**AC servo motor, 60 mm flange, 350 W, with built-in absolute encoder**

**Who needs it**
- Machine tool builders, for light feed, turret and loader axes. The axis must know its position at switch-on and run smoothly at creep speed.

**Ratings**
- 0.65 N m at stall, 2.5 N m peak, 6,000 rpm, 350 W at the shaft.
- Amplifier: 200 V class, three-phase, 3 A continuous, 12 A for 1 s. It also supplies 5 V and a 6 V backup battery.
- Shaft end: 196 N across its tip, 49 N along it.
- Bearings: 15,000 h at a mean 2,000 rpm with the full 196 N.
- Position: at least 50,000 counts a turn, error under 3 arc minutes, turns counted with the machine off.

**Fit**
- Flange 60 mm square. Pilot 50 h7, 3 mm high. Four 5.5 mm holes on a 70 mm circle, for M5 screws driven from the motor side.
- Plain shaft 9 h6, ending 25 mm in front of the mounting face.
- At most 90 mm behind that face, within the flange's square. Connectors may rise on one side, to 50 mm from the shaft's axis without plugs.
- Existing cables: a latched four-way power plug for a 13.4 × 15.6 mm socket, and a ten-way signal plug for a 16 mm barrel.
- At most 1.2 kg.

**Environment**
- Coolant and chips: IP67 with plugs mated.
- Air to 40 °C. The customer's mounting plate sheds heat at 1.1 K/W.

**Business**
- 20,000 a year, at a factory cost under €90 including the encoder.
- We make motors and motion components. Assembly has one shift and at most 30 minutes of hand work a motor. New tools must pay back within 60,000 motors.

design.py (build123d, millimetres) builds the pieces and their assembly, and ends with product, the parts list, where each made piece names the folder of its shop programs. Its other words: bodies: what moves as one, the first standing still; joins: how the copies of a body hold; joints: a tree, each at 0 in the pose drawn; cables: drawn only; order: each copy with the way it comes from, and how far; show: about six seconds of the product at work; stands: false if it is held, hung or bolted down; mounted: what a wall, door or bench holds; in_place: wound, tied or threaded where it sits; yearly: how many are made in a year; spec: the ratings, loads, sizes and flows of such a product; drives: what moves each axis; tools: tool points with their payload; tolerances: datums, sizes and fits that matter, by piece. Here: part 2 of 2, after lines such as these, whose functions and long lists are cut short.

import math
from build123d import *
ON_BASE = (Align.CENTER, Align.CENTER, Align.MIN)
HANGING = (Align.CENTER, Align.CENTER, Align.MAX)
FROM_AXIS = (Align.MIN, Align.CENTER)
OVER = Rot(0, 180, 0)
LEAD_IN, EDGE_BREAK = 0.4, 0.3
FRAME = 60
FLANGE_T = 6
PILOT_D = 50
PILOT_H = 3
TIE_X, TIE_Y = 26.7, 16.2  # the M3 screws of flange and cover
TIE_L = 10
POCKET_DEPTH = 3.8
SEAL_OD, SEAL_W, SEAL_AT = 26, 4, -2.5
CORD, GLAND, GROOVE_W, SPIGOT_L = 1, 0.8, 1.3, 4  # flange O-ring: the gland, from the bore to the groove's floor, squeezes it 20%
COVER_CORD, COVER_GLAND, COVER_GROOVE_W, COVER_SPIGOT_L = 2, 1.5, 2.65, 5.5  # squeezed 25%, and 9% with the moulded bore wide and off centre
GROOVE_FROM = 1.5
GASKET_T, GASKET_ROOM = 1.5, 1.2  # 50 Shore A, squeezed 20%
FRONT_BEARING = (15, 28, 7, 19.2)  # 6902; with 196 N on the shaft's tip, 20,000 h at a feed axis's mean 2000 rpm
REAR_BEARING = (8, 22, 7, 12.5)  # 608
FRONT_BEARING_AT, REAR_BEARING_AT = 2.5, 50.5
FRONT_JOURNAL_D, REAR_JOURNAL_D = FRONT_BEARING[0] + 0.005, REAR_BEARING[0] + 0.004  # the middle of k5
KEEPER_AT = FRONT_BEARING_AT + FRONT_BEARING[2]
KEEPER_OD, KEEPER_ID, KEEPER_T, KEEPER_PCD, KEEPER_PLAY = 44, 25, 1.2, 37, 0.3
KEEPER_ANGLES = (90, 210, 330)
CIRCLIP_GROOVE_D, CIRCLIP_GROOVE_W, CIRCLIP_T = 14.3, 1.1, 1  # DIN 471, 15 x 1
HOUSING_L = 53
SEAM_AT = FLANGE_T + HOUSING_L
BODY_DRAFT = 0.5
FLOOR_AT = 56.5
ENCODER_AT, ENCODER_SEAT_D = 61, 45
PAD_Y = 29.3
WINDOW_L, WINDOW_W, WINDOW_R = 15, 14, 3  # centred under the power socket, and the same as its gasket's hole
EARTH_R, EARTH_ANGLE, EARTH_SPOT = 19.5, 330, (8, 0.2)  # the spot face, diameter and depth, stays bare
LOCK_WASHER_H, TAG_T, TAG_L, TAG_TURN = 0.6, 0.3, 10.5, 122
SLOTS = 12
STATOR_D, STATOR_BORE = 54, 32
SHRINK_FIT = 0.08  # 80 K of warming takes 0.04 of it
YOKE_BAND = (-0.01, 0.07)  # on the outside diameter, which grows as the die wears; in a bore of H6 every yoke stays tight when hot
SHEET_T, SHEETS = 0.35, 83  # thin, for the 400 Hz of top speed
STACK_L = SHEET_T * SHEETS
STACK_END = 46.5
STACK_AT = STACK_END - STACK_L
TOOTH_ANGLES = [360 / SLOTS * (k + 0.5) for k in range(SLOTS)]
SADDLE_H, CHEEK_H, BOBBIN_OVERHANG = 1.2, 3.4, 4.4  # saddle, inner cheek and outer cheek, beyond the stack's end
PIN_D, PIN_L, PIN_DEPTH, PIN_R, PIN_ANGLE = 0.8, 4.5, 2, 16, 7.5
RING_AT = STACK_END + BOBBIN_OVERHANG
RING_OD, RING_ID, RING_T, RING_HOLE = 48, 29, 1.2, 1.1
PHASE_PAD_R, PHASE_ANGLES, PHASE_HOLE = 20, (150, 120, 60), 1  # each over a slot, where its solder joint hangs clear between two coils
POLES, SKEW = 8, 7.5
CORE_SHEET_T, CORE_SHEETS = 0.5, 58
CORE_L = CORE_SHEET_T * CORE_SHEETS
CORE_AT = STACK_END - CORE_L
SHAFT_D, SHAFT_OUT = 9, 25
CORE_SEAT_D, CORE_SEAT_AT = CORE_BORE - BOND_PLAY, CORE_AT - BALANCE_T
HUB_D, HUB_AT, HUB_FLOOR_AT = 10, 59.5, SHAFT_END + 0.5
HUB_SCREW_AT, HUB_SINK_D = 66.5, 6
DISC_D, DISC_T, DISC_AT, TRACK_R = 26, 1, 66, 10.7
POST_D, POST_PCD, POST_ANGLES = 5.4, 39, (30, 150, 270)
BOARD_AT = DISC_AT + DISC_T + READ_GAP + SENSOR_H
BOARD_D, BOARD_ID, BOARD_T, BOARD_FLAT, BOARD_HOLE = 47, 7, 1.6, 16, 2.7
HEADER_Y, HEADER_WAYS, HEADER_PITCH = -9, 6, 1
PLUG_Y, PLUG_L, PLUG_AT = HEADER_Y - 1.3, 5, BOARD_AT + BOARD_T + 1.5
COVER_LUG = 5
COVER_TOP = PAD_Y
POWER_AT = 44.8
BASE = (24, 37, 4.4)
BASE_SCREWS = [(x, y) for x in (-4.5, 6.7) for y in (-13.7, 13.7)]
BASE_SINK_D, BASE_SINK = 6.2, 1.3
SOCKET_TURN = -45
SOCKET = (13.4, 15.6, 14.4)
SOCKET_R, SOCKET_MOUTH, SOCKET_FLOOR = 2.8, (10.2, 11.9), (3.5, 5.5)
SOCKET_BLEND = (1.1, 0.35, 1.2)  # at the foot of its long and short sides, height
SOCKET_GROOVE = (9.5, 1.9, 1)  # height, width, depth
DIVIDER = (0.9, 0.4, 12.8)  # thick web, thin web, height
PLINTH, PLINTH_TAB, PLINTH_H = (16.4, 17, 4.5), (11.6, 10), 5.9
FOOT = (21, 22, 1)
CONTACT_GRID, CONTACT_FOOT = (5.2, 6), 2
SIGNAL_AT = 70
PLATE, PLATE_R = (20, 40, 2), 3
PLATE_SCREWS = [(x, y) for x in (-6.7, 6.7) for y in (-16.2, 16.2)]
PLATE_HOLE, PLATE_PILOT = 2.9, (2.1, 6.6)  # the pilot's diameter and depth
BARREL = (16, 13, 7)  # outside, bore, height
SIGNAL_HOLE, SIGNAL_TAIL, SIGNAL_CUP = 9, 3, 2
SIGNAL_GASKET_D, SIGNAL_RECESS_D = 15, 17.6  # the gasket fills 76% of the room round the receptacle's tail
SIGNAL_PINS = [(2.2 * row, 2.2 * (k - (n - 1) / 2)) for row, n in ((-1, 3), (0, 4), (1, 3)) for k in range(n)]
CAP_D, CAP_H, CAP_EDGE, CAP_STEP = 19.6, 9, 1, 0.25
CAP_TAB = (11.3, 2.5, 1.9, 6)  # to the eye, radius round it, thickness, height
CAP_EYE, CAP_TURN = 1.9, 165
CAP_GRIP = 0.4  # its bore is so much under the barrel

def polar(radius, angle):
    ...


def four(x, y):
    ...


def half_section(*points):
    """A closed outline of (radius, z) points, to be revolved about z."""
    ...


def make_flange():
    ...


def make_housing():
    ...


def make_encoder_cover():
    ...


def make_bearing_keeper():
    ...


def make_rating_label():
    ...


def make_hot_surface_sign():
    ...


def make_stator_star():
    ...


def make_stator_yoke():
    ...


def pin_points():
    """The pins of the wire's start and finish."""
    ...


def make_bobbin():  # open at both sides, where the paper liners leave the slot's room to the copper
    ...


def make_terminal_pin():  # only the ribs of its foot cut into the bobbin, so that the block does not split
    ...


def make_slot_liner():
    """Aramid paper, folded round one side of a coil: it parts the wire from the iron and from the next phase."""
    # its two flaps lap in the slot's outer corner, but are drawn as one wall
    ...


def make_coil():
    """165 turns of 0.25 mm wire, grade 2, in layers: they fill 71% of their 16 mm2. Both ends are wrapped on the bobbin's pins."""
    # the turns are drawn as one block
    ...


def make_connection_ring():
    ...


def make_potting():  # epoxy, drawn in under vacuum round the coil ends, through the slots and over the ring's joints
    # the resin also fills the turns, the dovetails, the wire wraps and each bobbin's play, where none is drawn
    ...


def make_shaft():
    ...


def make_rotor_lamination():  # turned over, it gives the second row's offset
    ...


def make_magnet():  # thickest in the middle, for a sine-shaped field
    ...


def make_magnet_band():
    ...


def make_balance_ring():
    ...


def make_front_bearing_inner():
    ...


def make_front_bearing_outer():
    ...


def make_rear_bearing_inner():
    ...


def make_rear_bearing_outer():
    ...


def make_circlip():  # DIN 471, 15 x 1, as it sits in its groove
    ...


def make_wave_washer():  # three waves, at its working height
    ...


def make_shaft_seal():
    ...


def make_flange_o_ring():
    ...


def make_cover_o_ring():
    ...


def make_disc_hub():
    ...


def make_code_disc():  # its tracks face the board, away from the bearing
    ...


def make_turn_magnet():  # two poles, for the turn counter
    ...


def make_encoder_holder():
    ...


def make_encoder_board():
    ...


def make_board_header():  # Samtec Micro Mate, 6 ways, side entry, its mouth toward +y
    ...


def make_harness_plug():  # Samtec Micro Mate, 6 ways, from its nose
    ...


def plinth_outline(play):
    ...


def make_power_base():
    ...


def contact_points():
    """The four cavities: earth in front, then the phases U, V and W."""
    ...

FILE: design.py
def make_power_socket():
    turned = Plane.XY.rotated((0, 0, SOCKET_TURN))
    groove_z, groove_w, groove = SOCKET_GROOVE
    blend_x, blend_y, blend_h = SOCKET_BLEND
    with BuildPart() as socket:
        with BuildSketch(Plane.XY.offset(GASKET_ROOM)):
            RectangleRounded(FOOT[0], FOOT[1], 3)
        extrude(amount=FOOT[2])
        extrude(Pos(0, 0, GASKET_ROOM) * plinth_outline(0), amount=PLINTH_H - GASKET_ROOM)
        chamfer(socket.edges().group_by(Axis.Z)[-1], 0.25)
        # the tower blends into the plinth
        for rise, flare in ((0, 1), (0.3, 0.3), (1, 0)):
            with BuildSketch(turned.offset(PLINTH_H + rise * blend_h)):
                RectangleRounded(SOCKET[0] + 2 * flare * blend_x, SOCKET[1] + 2 * flare * blend_y, SOCKET_R + flare * (blend_x + blend_y))
        loft()
        with BuildSketch(turned.offset(PLINTH_H + blend_h)):
            RectangleRounded(SOCKET[0], SOCKET[1], SOCKET_R)
        extrude(amount=SOCKET[2] - PLINTH_H - blend_h)
        chamfer(socket.edges().group_by(Axis.Z)[-1], 0.5)
        with BuildSketch(turned.offset(groove_z)):
            Rectangle(SOCKET[0] + 1, SOCKET[1] + 1)
            RectangleRounded(SOCKET[0] - 2 * groove, SOCKET[1] - 2 * groove, SOCKET_R - groove, mode=Mode.SUBTRACT)
        extrude(amount=groove_w, mode=Mode.SUBTRACT)
        # the mouth with its cross-shaped divider, and the hollow for the leads
        with BuildSketch(turned.offset(SOCKET_FLOOR[1])):
            RectangleRounded(*SOCKET_MOUTH, 0.9)
        extrude(amount=SOCKET[2], mode=Mode.SUBTRACT)
        chamfer(socket.faces().sort_by(Axis.Z)[-1].inner_wires()[0].edges(), 0.2)
        with BuildSketch(turned.offset(SOCKET_FLOOR[1])):
            Rectangle(SOCKET_MOUTH[0], DIVIDER[0])
            Rectangle(DIVIDER[1], SOCKET_MOUTH[1])
        extrude(amount=DIVIDER[2] - SOCKET_FLOOR[1])
        with BuildSketch(turned):
            RectangleRounded(PLINTH[0] - 3, PLINTH[1] - 3, 4)
        extrude(amount=SOCKET_FLOOR[0], mode=Mode.SUBTRACT)
        with Locations(*contact_points()):
            Cylinder(0.9, SOCKET_FLOOR[1], align=ON_BASE, mode=Mode.SUBTRACT)
    return socket.part


def make_socket_ring():
    cord = 1.5
    inset = 2 * SOCKET_GROOVE[2] - cord
    with BuildPart() as ring:
        with BuildSketch(mode=Mode.PRIVATE) as path:
            RectangleRounded(SOCKET[0] - inset, SOCKET[1] - inset, SOCKET_R - inset / 2)
        with BuildSketch(Plane.XZ):
            with Locations(((SOCKET[0] - inset) / 2, 0)):
                Circle(cord / 2)
        sweep(path=path.wire())
    return ring.part


def power_contact(tip):
    with BuildPart() as contact:
        Cylinder(0.9, SOCKET_FLOOR[1] - CONTACT_FOOT, align=ON_BASE)
        Cylinder(0.5, tip - CONTACT_FOOT, align=ON_BASE)
        chamfer(contact.edges().sort_by(Axis.Z)[-1], 0.3)
    return contact.part


def make_earth_contact():  # the longest, so that it mates first
    return power_contact(DIVIDER[2])


def make_phase_contact():
    return power_contact(DIVIDER[2] - 3)


def make_power_gasket():  # it lies wholly on the pad, 3 wide at the least
    with BuildPart() as gasket:
        with BuildSketch():
            RectangleRounded(FOOT[0], FOOT[1], 3)
            RectangleRounded(WINDOW_L, WINDOW_W, WINDOW_R, mode=Mode.SUBTRACT)
        extrude(amount=GASKET_T)
    return gasket.part


def make_earth_tag():  # solder tag M3
    with BuildPart() as tag:
        with BuildSketch():
            Circle(2.75)
            with Locations((TAG_L / 2, 0)):
                SlotCenterToCenter(TAG_L, 3)
            Circle(1.6, mode=Mode.SUBTRACT)
            with Locations((TAG_L, 0)):
                Circle(0.7, mode=Mode.SUBTRACT)
        extrude(amount=TAG_T)
    return tag.part


def make_lock_washer():  # DIN 6798 A, M3, as pressed; its teeth bite the tag and the housing's bare spot face
    with BuildPart() as washer:
        with BuildSketch():
            Circle(3)
            Circle(1.6, mode=Mode.SUBTRACT)
            with PolarLocations(2.3, 9):
                Rectangle(1, 0.3, align=FROM_AXIS, mode=Mode.SUBTRACT)
        extrude(amount=LOCK_WASHER_H)
    return washer.part


# ---------------------------------------------------------------- signal connector


def make_signal_receptacle():
    outside, bore, height = BARREL
    with BuildPart() as receptacle:
        with BuildSketch():
            RectangleRounded(PLATE[0], PLATE[1], PLATE_R)
            with Locations(*PLATE_SCREWS):
                Circle(PLATE_HOLE / 2, mode=Mode.SUBTRACT)
        extrude(amount=PLATE[2])
        chamfer(receptacle.faces().sort_by(Axis.Z)[-1].outer_wire().edges(), 0.2)
        with Locations((0, 0, PLATE[2])):
            Cylinder(outside / 2, height, align=ON_BASE)
            Cylinder(bore / 2, height, align=ON_BASE, mode=Mode.SUBTRACT)
            with Locations((-bore / 2, 0)):
                Box(1.6, 1.5, height - 1, align=ON_BASE)  # the plug's key
        chamfer(receptacle.edges().group_by(Axis.Z)[-1], LEAD_IN)
        Cylinder(SIGNAL_HOLE / 2 - 0.2, SIGNAL_TAIL, align=HANGING)
        with Locations(*SIGNAL_PINS):
            Cylinder(0.5, 2 * (SIGNAL_TAIL + PLATE[2]), mode=Mode.SUBTRACT)
    return receptacle.part


def make_signal_contact():  # from its solder cup
    held = SIGNAL_CUP + SIGNAL_TAIL + PLATE[2]
    with BuildPart() as contact:
        Cylinder(0.5, held, align=ON_BASE)
        Cylinder(0.3, held + 4.5, align=ON_BASE)
    return contact.part


def make_signal_gasket():
    with BuildPart() as gasket:
        with BuildSketch():
            Circle(SIGNAL_GASKET_D / 2)
            Circle(SIGNAL_HOLE / 2, mode=Mode.SUBTRACT)
        extrude(amount=GASKET_T)
    return gasket.part


def make_protective_cap():
    eye, radius, thickness, height = CAP_TAB
    with BuildPart() as cap:
        # the crown stands a step inside the skirt, level with the tab
        Cylinder(CAP_D / 2 - CAP_STEP, CAP_H, align=ON_BASE)
        fillet(cap.edges().sort_by(Axis.Z)[-1], CAP_EDGE)
        Cylinder(CAP_D / 2, height + thickness, align=ON_BASE)
        with BuildSketch(Plane.XY.offset(height)):
            # the tab's flanks touch both the eye's rim and the cap
            touch = math.degrees(math.acos((CAP_D / 2 - 0.2 - radius) / eye))
            root, tip = polar(CAP_D / 2 - 0.2, touch), polar(radius, touch)
            Polygon((root[0], -root[1]), (eye + tip[0], -tip[1]), (eye + tip[0], tip[1]), root, align=None)
            with Locations((eye, 0)):
                Circle(radius)
                Circle(CAP_EYE / 2, mode=Mode.SUBTRACT)
        extrude(amount=thickness)
        Cylinder((BARREL[0] - CAP_GRIP) / 2, BARREL[2] + 0.5, align=ON_BASE, mode=Mode.SUBTRACT)
    return cap.part


# ---------------------------------------------------------------- screws


def shank(size, length, point=0):
    r, tip = size / 2, 0.12 * size
    end = [(r, point - length), (0.1 * size, -length)] if point else [(r, tip - length), (r - tip, -length)]
    return half_section((0, 0), (r, 0), *end, (0, -length))


def socket_screw(length):  # ISO 4762, M3, with a knurled head
    with BuildPart() as screw:
        Cylinder(2.75, 3, align=ON_BASE)
        chamfer(screw.edges().sort_by(Axis.Z)[-1], 0.3)
        with BuildSketch():
            with PolarLocations(2.8, 24):
                RegularPolygon(0.18, 4)
        extrude(amount=2, mode=Mode.SUBTRACT)
        revolve(shank(3, length), Axis.Z)
        with BuildSketch(Plane.XY.offset(3)):
            RegularPolygon(1.25, 6, major_radius=False)
        extrude(amount=-1.65, mode=Mode.SUBTRACT)
    return screw.part


def button_screw(size, length, head, height, key):  # ISO 7380
    rim, crown = 0.15 * height, 0.2 * head
    with BuildPart() as screw:
        with BuildSketch(Plane.XZ):
            with BuildLine():
                Polyline((crown, height), (0, height), (0, 0), (head / 2, 0), (head / 2, rim))
                RadiusArc((head / 2, rim), (crown, height), -head / 2)
            make_face()
        revolve(axis=Axis.Z)
        revolve(shank(size, length), Axis.Z)
        with BuildSketch(Plane.XY.offset(height)):
            RegularPolygon(key / 2, 6, major_radius=False)
        extrude(amount=-0.6 * height, mode=Mode.SUBTRACT)
    return screw.part


def pan_screw(size, length, head, height, point=0):  # ISO 7045, cross recess
    with BuildPart() as screw:
        Cylinder(head / 2, height, align=ON_BASE)
        fillet(screw.edges().sort_by(Axis.Z)[-1], 0.45 * height)
        revolve(shank(size, length, point), Axis.Z)
        for plane in (Plane.XZ, Plane.YZ):
            with BuildSketch(plane):
                Polygon((-0.34 * head, height), (-0.1 * head, 0.3 * height), (0.1 * head, 0.3 * height), (0.34 * head, height), align=None)
            extrude(amount=0.08 * head, both=True, mode=Mode.SUBTRACT)
        with Locations((0, 0, height)):
            Cone(0.06 * head, 0.2 * head, 0.7 * height, align=HANGING, mode=Mode.SUBTRACT)
    return screw.part


def make_tie_screw():
    return socket_screw(TIE_L)


def make_hub_screw():
    return socket_screw(8)


def make_keeper_screw():
    return button_screw(2.5, 6, 4.7, 1.4, 1.5)


def make_board_screw():
    return pan_screw(2.5, 14, 5, 2.1)


def make_base_screw():
    return pan_screw(2, 6, 4, 1.6)


def make_earth_screw():
    return button_screw(3, 5, 5.7, 1.65, 2)


def make_plate_screw():
    return pan_screw(2.6, 8, 4.9, 2.15, point=2.1)


# ---------------------------------------------------------------- places

AXIS_Z = FRAME / 2
POWER = Pos(POWER_AT, 0, AXIS_Z + PAD_Y)
SIGNAL = Pos(SIGNAL_AT, 0, AXIS_Z + COVER_TOP)


def at(station, x=0, y=0):
    """The place at that station, x across and y up from the motor's axis."""
    return Location(Plane((station, x, AXIS_Z + y), x_dir=(0, 1, 0), z_dir=(1, 0, 0)))


# the earth screw's seat, facing the stator, with x along the tag's tail
EARTH = at(FLOOR_AT + EARTH_SPOT[1], *polar(EARTH_R, EARTH_ANGLE)) * Rot(0, 0, EARTH_ANGLE - TAG_TURN) * Rot(180, 0, 0)

if __name__ == "__main__":
    star, yoke, lamination = make_stator_star(), make_stator_yoke(), make_rotor_lamination()
    bobbin, coil, magnet, balance_ring = make_bobbin(), make_coil(), make_magnet(), make_balance_ring()
    liner, pin = make_slot_liner(), make_terminal_pin()
    tie_screw, keeper_screw, board_screw = make_tie_screw(), make_keeper_screw(), make_board_screw()
    base_screw, plate_screw = make_base_screw(), make_plate_screw()
    phase_contact, signal_contact = make_phase_contact(), make_signal_contact()
    sheets = [STACK_AT + k * SHEET_T for k in range(SHEETS)]
    core = [CORE_AT + k * CORE_SHEET_T for k in range(CORE_SHEETS)]
    rotor_sheets = [at(s) for s in core[:CORE_SHEETS // 2]] + [at(s + CORE_SHEET_T) * OVER for s in core[CORE_SHEETS // 2:]]
    teeth = [at(STACK_AT + STACK_L / 2) * Rot(0, 0, a) for a in TOOTH_ANGLES]
    poles = [at(CORE_AT + row * CORE_L / 2) * Rot(0, 0, 360 / POLES * k + (0.5 - row) * SKEW) for row in (0, 1) for k in range(POLES)]
    label_place = Pos(FLANGE_T, FRAME / 2, AXIS_Z) * Rot(0, 0, -BODY_DRAFT) * Pos(HOUSING_L / 2, 0, 0) * Rot(-90, 0, 0)
    sign_place = Pos(FLANGE_T, -FRAME / 2, AXIS_Z) * Rot(0, 0, BODY_DRAFT) * Pos(HOUSING_L / 2, 0, 0) * Rot(90, 0, 0)
    assembly = Compound(children=[
        at(FLANGE_T) * make_housing(),  # Housing-1
        at(0) * make_flange(),  # Flange-1
        at(SEAM_AT) * make_encoder_cover(),  # Encoder cover-1
        *[at(POCKET_DEPTH, x, y) * OVER * tie_screw for x, y in four(TIE_X, TIE_Y)],  # Flange screw
        *[at(SEAM_AT + COVER_LUG, x, y) * tie_screw for x, y in four(TIE_X, TIE_Y)],  # Cover screw
        at(FLANGE_T + GROOVE_FROM + GROOVE_W / 2) * make_flange_o_ring(),  # Flange O-ring-1
        at(SEAM_AT + GROOVE_FROM + COVER_GROOVE_W / 2) * make_cover_o_ring(),  # Cover O-ring-1
        at(SEAL_AT) * make_shaft_seal(),  # Shaft seal-1
        label_place * make_rating_label(),  # Rating label-1
        sign_place * make_hot_surface_sign(),  # Hot-surface sign-1
        *[at(s) * star for s in sheets],  # Stator star
        *[at(s) * yoke for s in sheets],  # Stator yoke
        *[place * bobbin for place in teeth],  # Bobbin
        *[place * Pos(x, y, STACK_L / 2 + CHEEK_H - PIN_DEPTH) * pin for place in teeth for x, y in pin_points()],  # Terminal pin
        *[place * Rot(turn, 0, 0) * liner for place in teeth for turn in (0, 180)],  # Slot liner
        *[place * coil for place in teeth],  # Coil
        at(RING_AT) * make_connection_ring(),  # Connection ring-1
        at(STACK_AT + STACK_L / 2) * make_potting(),  # Potting-1
        at(0) * make_shaft(),  # Shaft-1
        *[place * lamination for place in rotor_sheets],  # Rotor lamination
        *[place * magnet for place in poles],  # Magnet
        at(CORE_AT) * make_magnet_band(),  # Magnet band-1
        *[at(s) * balance_ring for s in (CORE_SEAT_AT, STACK_END)],  # Balance ring
        at(FRONT_BEARING_AT) * make_front_bearing_inner(),  # Front bearing inner-1
        at(FRONT_BEARING_AT) * make_front_bearing_outer(),  # Front bearing outer-1
        at(REAR_BEARING_AT) * make_rear_bearing_inner(),  # Rear bearing inner-1
        at(REAR_BEARING_AT) * make_rear_bearing_outer(),  # Rear bearing outer-1
        at(FRONT_BEARING_AT - CIRCLIP_T) * make_circlip(),  # Circlip-1
        at(REAR_BEARING_AT + REAR_BEARING[2]) * make_wave_washer(),  # Wave washer-1
        at(KEEPER_AT) * make_bearing_keeper(),  # Bearing keeper-1
        *[at(KEEPER_AT + KEEPER_T, *polar(KEEPER_PCD / 2, a)) * keeper_screw for a in KEEPER_ANGLES],  # Keeper screw
        at(ENCODER_AT) * make_encoder_holder(),  # Encoder holder-1
        at(HUB_AT) * make_disc_hub(),  # Disc hub-1
        at(DISC_AT) * make_code_disc(),  # Code disc-1
        at(DISC_AT + DISC_T) * make_turn_magnet(),  # Turn magnet-1
        at(HUB_SCREW_AT) * make_hub_screw(),  # Hub screw-1
        at(BOARD_AT) * make_encoder_board(),  # Encoder board-1
        *[at(BOARD_AT + BOARD_T, *polar(POST_PCD / 2, a)) * board_screw for a in POST_ANGLES],  # Board screw
        at(BOARD_AT + BOARD_T, 0, HEADER_Y) * make_board_header(),  # Board header-1
        at(PLUG_AT, 0, PLUG_Y) * make_harness_plug(),  # Harness plug-1
        EARTH * make_lock_washer(),  # Lock washer-1
        EARTH * Pos(0, 0, LOCK_WASHER_H) * make_earth_tag(),  # Earth tag-1
        EARTH * Pos(0, 0, LOCK_WASHER_H + TAG_T) * make_earth_screw(),  # Earth screw-1
        POWER * Pos(0, 0, (GASKET_ROOM - GASKET_T) / 2) * make_power_gasket(),  # Power gasket-1
        POWER * make_power_socket(),  # Power socket-1
        POWER * Pos(0, 0, SOCKET_GROOVE[0] + SOCKET_GROOVE[1] / 2) * Rot(0, 0, SOCKET_TURN) * make_socket_ring(),  # Socket ring-1
        POWER * Pos(*contact_points()[0], CONTACT_FOOT) * make_earth_contact(),  # Earth contact-1
        *[POWER * Pos(x, y, CONTACT_FOOT) * phase_contact for x, y in contact_points()[1:]],  # Phase contact
        POWER * make_power_base(),  # Power base-1
        *[POWER * Pos(x, y, BASE[2] - BASE_SINK) * base_screw for x, y in BASE_SCREWS],  # Base screw
        SIGNAL * Pos(0, 0, -(GASKET_ROOM + GASKET_T) / 2) * make_signal_gasket(),  # Signal gasket-1
        SIGNAL * make_signal_receptacle(),  # Signal receptacle-1
        *[SIGNAL * Pos(x, y, -SIGNAL_TAIL - SIGNAL_CUP) * signal_contact for x, y in SIGNAL_PINS],  # Signal contact
        *[SIGNAL * Pos(x, y, PLATE[2]) * plate_screw for x, y in PLATE_SCREWS],  # Plate screw
        SIGNAL * Pos(0, 0, PLATE[2]) * Rot(0, 0, CAP_TURN) * make_protective_cap(),  # Protective cap-1
    ])


# ---------------------------------------------------------------- wiring

LEAD_D, WIRE_D = 1.1, 0.6
# Each power lead has a service loop on the rear wall, which lets its contact be drawn 50 out of the window
LOOP_AT = FLOOR_AT - 1
INNER_LOOP, OUTER_LOOP = (16.3, 23.3), (14.9, 24.7)  # radii of the way out and the way back
LOOP_TURNS = (195, 210, 0, -85)  # the angles at which U, V, W and earth turn back


def way(station, x, y, heading):
    """A point of a lead inside the motor; heading is (to the rear, across, up)."""
    return ["stator", [station, x, AXIS_Z + y], list(heading)]


def into_contact(k):
    along, across = contact_points()[k]
    return way(POWER_AT + along, across, PAD_Y + CONTACT_FOOT, (0, 0, 1))


def on_wall(radius, angle, heading):
    return way(LOOP_AT, *polar(radius, angle), (0, *polar(1, heading)))


def service_loop(radii, start, turn, end):
    """Out along the inner radius from the angle start, back at the angle turn, and home along the outer radius to the angle end."""
    (inner, outer), sense = radii, math.copysign(1, turn - end)
    out = [on_wall(inner, a, a + 90 * sense) for a in (start, turn)]
    (x, y), half = polar((inner + outer) / 2, turn), (outer - inner) / 2
    dx, dy = polar(half, turn + 90 * sense)
    back = [turn + (end - turn) * k / 4 for k in range(5)]
    return [*out, way(LOOP_AT, x + dx, y + dy, (0, *polar(1, turn))), *[on_wall(outer, a, a - 90 * sense) for a in back]]


def phase_lead(k, finish):
    """From its pad on the connection ring, round its loop and through the window to its contact."""
    angle, pad = PHASE_ANGLES[k], RING_AT + RING_T
    side = 1 if angle < 90 else -1
    (x, y), heading = polar(PHASE_PAD_R, angle), angle - side * 135
    dx, dy = polar(LOOP_AT - pad, heading)
    points = [way(pad, x, y, (1, 0, 0)), way(LOOP_AT, x + dx, y + dy, (0, *polar(1, heading)))]
    if k == 1:
        points += [*service_loop(OUTER_LOOP, angle + 40, LOOP_TURNS[k], 97), way(pad, 0.3, 25, (-0.97, 0, 0.26)),
                   way(POWER_AT + 4, 0.3, 28.6, (-0.1, 0, 1))]
    else:
        points += [*service_loop(INNER_LOOP, angle - side * 35, LOOP_TURNS[k], 90 - side * 21), way(pad, side * 4.4, 24.6, (-0.87, -side * 0.1, 0.5)),
                   way(POWER_AT + 2.6, side * 4, 27.5, (-0.8, 0, 0.6))]
    return {"d": LEAD_D, "finish": finish, "through": [*points, into_contact(k + 1)]}


def earth_lead():
    """From its tag, round the longest loop and between two phase leads to the long contact."""
    eye = (EARTH * Pos(TAG_L, 0, LOCK_WASHER_H + TAG_T + LEAD_D / 2)).position
    return {"d": LEAD_D, "finish": "green plastic", "through": [
        way(eye.X, eye.Y, eye.Z - AXIS_Z, (0, *polar(1, EARTH_ANGLE - TAG_TURN))), *service_loop(OUTER_LOOP, 0, LOOP_TURNS[3], 77)[1:],
        way(RING_AT + RING_T, 2.1, 24.8, (-0.95, 0, 0.3)), way(POWER_AT + 2.7, 2, 27.5, (-0.96, -0.1, 0.25)),
        way(POWER_AT - 0.7, 1, 27.9, (-0.9, -0.4, 0.1)), into_contact(0)]}


def signal_wire(k, pin, finish):
    """From the plug, in a loop of slack behind the board, to its solder cup."""
    x, (along, across) = HEADER_PITCH * (k - (HEADER_WAYS - 1) / 2), SIGNAL_PINS[pin]
    loop = BOARD_AT + BOARD_T + 4
    return {"d": WIRE_D, "finish": finish, "through": [
        way(PLUG_AT, x, PLUG_Y + PLUG_L, (0, 0, 1)), way(loop - 0.8, 6.5, 2 - x, (0.15, 1, 0)), way(loop, 14 + x, 7.5, (0, 0, 1)),
        way(loop - 0.5, 7, 13 + x, (-0.2, -1, 0)), way(SIGNAL_AT + along + 0.5, across, 20.5, (-0.25, 0, 1)),
        way(SIGNAL_AT + along, across, COVER_TOP - SIGNAL_TAIL - SIGNAL_CUP, (0, 0, 1))]}


# ---------------------------------------------------------------- product


def copies(name, count):
    return [f"{name}-{k + 1}" for k in range(count)]


def made(folder, material, finish):
    return {"folder": folder, "material": material, "finish": finish}


def bought(name, material, finish, grams, **more):
    return {"bought": name, "material": material, "finish": finish, "grams": grams, **more}


def put(names, side=None, travel=0):
    names = [names] if isinstance(names, str) else names
    return {"put": names, "from": list(side), "travel": travel} if side else {"put": names}


def radial(angle):
    return (0, *polar(1, angle))


def wound_bobbin(k):
    """On the winder's mandrel: the pins are pressed in and the liners laid open, the coil is wound and tied off, and the flaps are folded over it."""
    return {"group": f"wound bobbin {k + 1}", "steps": [
        put(BOBBINS[k]), put(PINS[2 * k:2 * k + 2], REAR, 5),
        *[put(LINERS[2 * k + side], radial(TOOTH_ANGLES[k] + turn), 8) for side, turn in enumerate((90, -90))],
        {"put": [COILS[k]], "in_place": "wound"}]}


def stack(name, sheets):
    """Sheets are stacked on a keyed mandrel and baked to one piece."""
    return {"group": name, "steps": [put(sheets[0]), *[put(sheet, REAR, 5) for sheet in sheets[1:]]]}


FRONT, REAR, ABOVE, BELOW = (-1, 0, 0), (1, 0, 0), (0, 0, 1), (0, 0, -1)
STARS, YOKES, LAMINATIONS = copies("Stator star", SHEETS), copies("Stator yoke", SHEETS), copies("Rotor lamination", CORE_SHEETS)
BOBBINS, COILS, MAGNETS = copies("Bobbin", SLOTS), copies("Coil", SLOTS), copies("Magnet", 2 * POLES)
PINS, LINERS = copies("Terminal pin", 2 * SLOTS), copies("Slot liner", 2 * SLOTS)
POWER_RECEPTACLE = "power receptacle, 4 ways, 250 V 15 A, IP67, with crimp contacts and sealing ring"
SIGNAL_RECEPTACLE = "signal receptacle, 10 ways, 3 A, IP67, with solder contacts"
POWER_PARTS = ["Power socket-1", "Socket ring-1", "Earth contact-1", *copies("Phase contact", 3)]
SIGNAL_PARTS = ["Signal receptacle-1", *copies("Signal contact", len(SIGNAL_PINS))]

product = {
    "name": "AC servo motor",
    "yearly": 20000,
    "pieces": {
        "Housing": made("housing", "aluminium A380", "#1c1c1e paint"),
        "Flange": made("flange", "aluminium A380", "aluminium"),  # its cast rim is painted black
        "Encoder cover": made("encoder_cover", "PBT-GF30 V0", "#d8302f plastic"),
        "Shaft": made("shaft", "steel C45", "bright steel"),
        "Stator star": made("stator_star", "electrical steel M270-35A", "grey steel"),
        "Stator yoke": made("stator_yoke", "electrical steel M270-35A", "grey steel"),
        "Rotor lamination": made("rotor_lamination", "electrical steel M400-50A", "grey steel"),
        "Bobbin": made("bobbin", "PPS-GF40", "#e6dcc0 plastic"),
        "Connection ring": made("connection_ring", "FR4", "green"),

        "Balance ring": made("balance_ring", "brass C360", "brass"),
        "Bearing keeper": made("bearing_keeper", "steel DC01", "zinc steel"),
        "Encoder holder": made("encoder_holder", "PPS-GF40", "black plastic"),
        "Disc hub": made("disc_hub", "aluminium 6061-T6", "aluminium"),
        "Encoder board": made("encoder_board", "FR4", "green"),
        "Power base": made("power_base", "zinc", "#7a736a nickel"),
        "Power gasket": made("power_gasket", "rubber FKM", "black rubber"),
        "Signal gasket": made("signal_gasket", "rubber NBR", "black rubber"),
        "Coil": bought("enamelled copper wire 0.25 mm, grade 2, class F, 13.2 m for 165 turns", "copper", "copper", 6.0),
        "Terminal pin": bought("bobbin terminal pin 0.8 x 4.5 with a star-swaged foot, tinned", "phosphor bronze", "tinned", 0.02),
        "Slot liner": bought("aramid insulating paper 0.18, slit 30.6 wide, 20 long", "aramid paper", "#efe6cf plastic", 0.1),
        "Potting": bought("filled epoxy resin for vacuum potting, class F", "epoxy", "#8a5a20 plastic", 12),
        "Magnet": bought("sintered NdFeB arc magnet N48UH, 9.8 x 14.5 x 3, nickel plated", "NdFeB", "nickel", 2.64),
        "Magnet band": bought("aramid thread wetted with epoxy", "aramid", "#c9a227 plastic", 0.6),
        "Front bearing inner": {"bought": "BEARING 6902"},
        "Front bearing outer": {"bought": "BEARING 6902"},
        "Rear bearing inner": {"bought": "BEARING 608"},
        "Rear bearing outer": {"bought": "BEARING 608"},
        "Circlip": bought("shaft circlip DIN 471 15 x 1, groove 14.3 x 1.1", "spring steel", "blackened spring steel", 0.72, flexible=True),
        "Wave washer": bought("wave spring washer for bearing 608, 21.6 x 17.8 x 0.4, 65 N", "spring steel", "bright steel", 0.37, flexible=True),
        "Shaft seal": bought("rotary shaft seal 15 x 26 x 4, with dust lip, FKM", "rubber", "black rubber", 3),
        "Flange O-ring": {"bought": "ORING 52x1", "material": "rubber FKM"},
        "Cover O-ring": {"bought": "ORING 48x2", "material": "rubber FKM"},
        "Code disc": bought("reflective glass code disc 26 x 10.2 x 1 for iC-PZ2656, 256 lines and absolute track", "glass", "chrome", 1.1),
        "Turn magnet": bought("bonded NdFeB ring magnet 14 x 10.1 x 1.5, magnetised across, 150 C", "bonded NdFeB", "dark grey plastic", 0.6),
        "Board header": bought("Samtec Micro Mate T1M-06 header, 6 ways, side entry, gold, 1 A, 125 C", "LCP", "#efe8d4 plastic", 0.15),
        "Harness plug": bought("Samtec Micro Mate S1SST-06 plug with PTFE wires, 6 ways, keyed, gold, 1 A, 125 C", "PA6", "white plastic", 0.1),
        "Power socket": bought(POWER_RECEPTACLE, "PBT-GF30 V0", "#2b2b2e plastic", 2.9),
        "Socket ring": bought(POWER_RECEPTACLE, "rubber", "black rubber", 0.1),
        "Earth contact": bought(POWER_RECEPTACLE, "brass", "gold", 0.12),
        "Phase contact": bought(POWER_RECEPTACLE, "brass", "gold", 0.1),
        "Signal receptacle": bought(SIGNAL_RECEPTACLE, "PBT-GF30 V0", "#232325 plastic", 3.4),
        "Signal contact": bought(SIGNAL_RECEPTACLE, "brass", "gold", 0.06),
        "Protective cap": bought("JAE J025-52209 dust cap", "TPE", "#232325 plastic", 1.4),
        "Earth tag": bought("solder tag M3, straight", "brass, tinned", "tinned", 0.1),
        "Lock washer": bought("serrated lock washer M3, DIN 6798 A, 3.2 x 6 x 0.4", "zinc steel", "zinc steel", 0.06),
        "Rating label": bought("self-adhesive polyester label 30 x 20, printed with the ratings and a hot-surface sign", "PET", "light grey plastic", 0.08),
        "Hot-surface sign": bought("self-adhesive polyester warning sign ISO 7010 W017, hot surface, 24 wide, for 150 C", "PET", "#f2c200 plastic", 0.03),
        "Flange screw": {"bought": "ISO4762 M3x10", "finish": "blackened steel"},
        "Cover screw": {"bought": "ISO4762 M3x10", "finish": "blackened steel"},
        "Hub screw": {"bought": "ISO4762 M3x8", "finish": "blackened steel"},
        "Keeper screw": {"bought": "ISO7380 M2.5x6", "finish": "zinc steel"},
        "Board screw": {"bought": "ISO7045 M2.5x14", "finish": "zinc steel"},
        "Earth screw": {"bought": "ISO7380 M3x5", "finish": "zinc steel"},
        "Base screw": {"bought": "ISO7045 M2x6", "finish": "zinc steel"},
        "Plate screw": {"bought": "TAPPING 2.6x8", "finish": "blackened steel"},
    },
    "bodies": {
        "stator": ["Housing-1"],
        "rotor": ["Shaft-1", *LAMINATIONS, *MAGNETS, "Magnet band-1", *copies("Balance ring", 2), "Front bearing inner-1",
                  "Rear bearing inner-1", "Circlip-1", "Disc hub-1", "Code disc-1", "Turn magnet-1", "Hub screw-1"],
    },
    "joins": [
        # the sheets of each stack are baked together by their bonding varnish
        *[[a, b, "glue"] for sheets in (STARS, YOKES, LAMINATIONS) for a, b in zip(sheets, sheets[1:])],
        # shrunk into the housing at 200 C, and the cold stack is wetted with retaining compound as well
        *[[sheet, "Housing-1", "press"] for sheet in YOKES],
        *[[c, b, "linked"] for c, b in zip(COILS, BOBBINS)],
        *[[pin, BOBBINS[k // 2], "press"] for k, pin in enumerate(PINS)],
        *[[pin, other, "solder"] for k, pin in enumerate(PINS) for other in (COILS[k // 2], "Connection ring-1")],
        # the resin also bonds every coil and sheet
        *[[name, "Potting-1", "glue"] for name in (*BOBBINS, *LINERS, STARS[0], STARS[-1], YOKES[0], YOKES[-1], "Connection ring-1")],
        *[[name, "Shaft-1", "glue"] for name in (*LAMINATIONS, *copies("Balance ring", 2))],
        # a magnet is bonded to all 29 sheets under it
        *[[m, LAMINATIONS[CORE_SHEETS // 4 + k // POLES * CORE_SHEETS // 2], "glue"] for k, m in enumerate(MAGNETS)],
        *[["Magnet band-1", m, "glue"] for m in MAGNETS],
        *[[name, "Shaft-1", "press"] for name in ("Front bearing inner-1", "Rear bearing inner-1")],
        ["Shaft seal-1", "Flange-1", "press"],  # it is 0.2 over its bore, but drawn at its nominal size
        # the hub grows more than the glass, so the cement is an elastic UV acrylate (modulus 20 MPa at most, for 125 C), on the flange only;
        # spacer beads keep it 0.05 thick, which isn't drawn
        ["Code disc-1", "Disc hub-1", "glue"],
        ["Turn magnet-1", "Disc hub-1", "glue"],
        ["Board header-1", "Encoder board-1", "solder"],
        ["Harness plug-1", "Board header-1", "press"],  # a friction lock that a hand undoes
        ["Protective cap-1", "Signal receptacle-1", "press"],  # stretched on by hand
        ["Rating label-1", "Housing-1", "glue"],
        ["Hot-surface sign-1", "Housing-1", "glue"],
    ],
    "joints": [{"name": "shaft", "type": "hinge", "on": "stator", "moves": "rotor", "at": [0, 0, AXIS_Z], "axis": [1, 0, 0]}],
    # Four coils of 165 turns in parallel, 1.16 ohm a phase, 0.17 mWb a tooth, four pole pairs: 0.24 N m/A, and 0.22 when hot.
    # 0.65 N m at 2.7 A (2.95 A when hot) and 2.5 N m at 10.9 A (about 12 A when hot); at 6000 rpm, 3 A and 12 A take at most 117 V and 173 V of the 200 V.
    # It loses 42 W at stall and 65 W at 350 W. On a plate that sheds 1.1 K/W in air of 40 C, housing and encoder stay under 116 C
    # (the encoder's parts bear 125 C) and the winding under 142 C (class F bears 155 C).
    "drives": [{"joint": "shaft", "by": [STARS[SHEETS // 4], MAGNETS[0]], "rated": 0.65, "peak": 2.5, "speed": 36000, "brake": False}],
    "tools": [{"on": "Shaft-1", "at": [-SHAFT_OUT, 0, AXIS_Z], "payload_kg": 20}],
    # Supply, all from the servo amplifier in its cabinet, which also holds the breaker, the current limit, the stop circuit
    # and the I2t model that guards the winding against a jam or overload:
    #   U, V, W  200 V class, 3 A, 12 A for 1 s: power socket, three 0.25 mm2 PTFE leads, connection ring, pins, four coils a phase, star point
    #   earth    the socket's long contact, green lead, tag, serrated washer and screw on a bare spot face of the housing's rear wall
    #   5 V, 0.1 A and 0 V: signal receptacle, red and black wires, plug, encoder board (optical sensor, controller, line driver, thermistor, supply monitor)
    #   6 V battery, 0.02 mA: orange wire, standby regulator; with the 5 V off it feeds only the two turn sensors, the memory and the sleeping controller
    #   RS-485 pair for position and the thermistor's alarm: blue and white wires; shield: yellow wire, to a board screw
    "cables": [
        phase_lead(0, "red plastic"), phase_lead(1, "white plastic"), phase_lead(2, "black plastic"), earth_lead(),
        *[signal_wire(k, pin, f"{colour} plastic") for k, (pin, colour) in
          enumerate(((3, "yellow"), (7, "white"), (4, "blue"), (8, "orange"), (5, "black"), (9, "red")))],
    ],
    # every screw in metal but the earth screw is set with medium thread locker, for which no join is listed
    "order": [
        put("Housing-1"),
        put("Lock washer-1", FRONT, 60), put("Earth tag-1", FRONT, 60), put("Earth screw-1", FRONT, 60),
        *[wound_bobbin(k) for k in range(SLOTS)],
        stack("star", STARS), stack("yoke", YOKES),
        {"group": "wound stator", "steps": [
            put("@star"),
            *[put(f"@wound bobbin {k + 1}", radial(a), 15) for k, a in enumerate(TOOTH_ANGLES)],
            put("@yoke", FRONT, 40),
            put("Connection ring-1", REAR, 10),  # with its leads, clipped to 1 under it; its 24 holes take the pins' points with 0.25 to spare
            {"put": ["Potting-1"], "in_place": "poured"}]},  # under vacuum, round a mandrel in the bore
        # the leads are threaded through the window first; the fixture holds the housing by its flats and the stator by the yoke's notch
        put("@wound stator", FRONT, 55),
        put("Wave washer-1", FRONT, 60),
        # the bearing is clamped in the flange on the open bench, away from the magnets
        {"group": "front end", "steps": [
            put("Flange-1"), put(["Front bearing inner-1", "Front bearing outer-1"], REAR, 15), put("Bearing keeper-1", REAR, 10),
            put(copies("Keeper screw", 3), REAR, 15), put("Flange O-ring-1", REAR, 15)]},
        stack("front core", LAMINATIONS[:CORE_SHEETS // 2]), stack("rear core", LAMINATIONS[CORE_SHEETS // 2:]),
        {"group": "rotor", "steps": [
            put("Shaft-1"), put("Balance ring-1", REAR, 55), put("@front core", REAR, 50), put("@rear core", REAR, 35), put("Balance ring-2", REAR, 25),
            *[put(m, radial(360 / POLES * k + (0.5 - k // POLES) * SKEW), 10) for k, m in enumerate(MAGNETS)],
            {"put": ["Magnet band-1"], "in_place": "wound"},  # then magnetised, and balanced by cuts in the rings that aren't drawn
            put(["Rear bearing inner-1", "Rear bearing outer-1"], REAR, 20),
            put("@front end", FRONT, 40),  # pressed on by a sleeve that reaches the inner ring through the seal's bore
            put("Circlip-1", FRONT, 35)]},
        put("@rotor", FRONT, 65),
        put(copies("Flange screw", 4), FRONT, 20),
        put("Shaft seal-1", FRONT, 30),
        # the leads are drawn out of the window, crimped and latched in from below; their slack goes back as the connector comes down
        {"group": "power connector", "steps": [put("Power base-1"), put(POWER_PARTS, BELOW, 20), put("Power gasket-1", BELOW, 10)]},
        put("@power connector", ABOVE, 15),
        put(copies("Base screw", 4), ABOVE, 20),
        put("Encoder holder-1", REAR, 15),
        # the hub turns on a taper mandrel under a camera, and the disc is nudged until its tracks run true to 0.005 (1.6 arc minutes), then cured
        {"group": "disc", "steps": [put("Disc hub-1"), put("Code disc-1", REAR, 10), put("Turn magnet-1", REAR, 10)]},
        put("@disc", REAR, 15),
        put("Hub screw-1", REAR, 20),  # to 0.6 N m and no more, as the taper spreads the hub
        {"group": "board", "steps": [put("Encoder board-1"), put("Board header-1", REAR, 5)]},
        put("@board", REAR, 10),
        put(copies("Board screw", 3), REAR, 20),  # a run then stores the commutation offset and the sensor's correction for what run-out is left
        put("Cover O-ring-1", REAR, 20),
        {"put": ["Harness plug-1"], "path": [[0, 0, 4], [12, 0, 0]]},
        {"group": "cover", "steps": [put("Encoder cover-1"), put("Signal gasket-1", ABOVE, 10), put(SIGNAL_PARTS, ABOVE, 12),
                                     put(copies("Plate screw", 4), ABOVE, 20)]},
        put("@cover", REAR, 25),
        put(copies("Cover screw", 4), REAR, 30),
        put("Protective cap-1", ABOVE, 12),
        put("Rating label-1", (0, 1, 0), 5),
        put("Hot-surface sign-1", (0, -1, 0), 5),
    ],
    "show": [{"move": {"shaft": 90}, "seconds": 0.7}, {"move": {"shaft": 180}, "seconds": 0.7},
             {"move": {"shaft": 1440}, "seconds": 2.6}, {"move": {"shaft": 0}, "seconds": 2}],
    "tolerances": {
        "Shaft": {"features": [{"at": [SHAFT_D / 2, 0, -SHAFT_OUT / 2], "size": "h6"},
                               {"at": [FRONT_JOURNAL_D / 2, 0, FRONT_BEARING_AT + FRONT_BEARING[2] / 2], "size": "js5"},
                               {"at": [REAR_JOURNAL_D / 2, 0, REAR_BEARING_AT + REAR_BEARING[2] / 2], "size": "js5"}]},
        "Flange": {"features": [{"at": [PILOT_D / 2, 0, -PILOT_H / 2], "size": "h7"}]},
        "Housing": {"features": [{"at": [STATOR_D / 2, 0, STACK_AT + STACK_L / 2 - FLANGE_T], "size": "H6"}]},
        "Stator yoke": {"features": [{"at": [(STATOR_D + SHRINK_FIT) / 2, 0, SHEET_T / 2], "size": list(YOKE_BAND)}]},
    },
    "stands": False,
    "mounted": ["Flange-1"],
    "spec": {
        # volts: the amplifier's class, never applied unchopped; watts: at the shaft; ip: with both plugs mated
        "size": [105, 60, 74], "grams": 1000, "volts": 200, "watts": 350, "ip": 67,
        "mates": [["Flange-1", "PCD 70"]],
        "loads": [{"on": "Shaft-1", "newtons": 196, "way": [0, 0, -1], "at": [-SHAFT_OUT, 0, AXIS_Z]},
                  {"on": "Shaft-1", "newtons": 49, "way": [1, 0, 0], "at": [-SHAFT_OUT, 0, AXIS_Z]},
                  {"joint": "shaft", "newton_metres": 2.5}],
    },
}
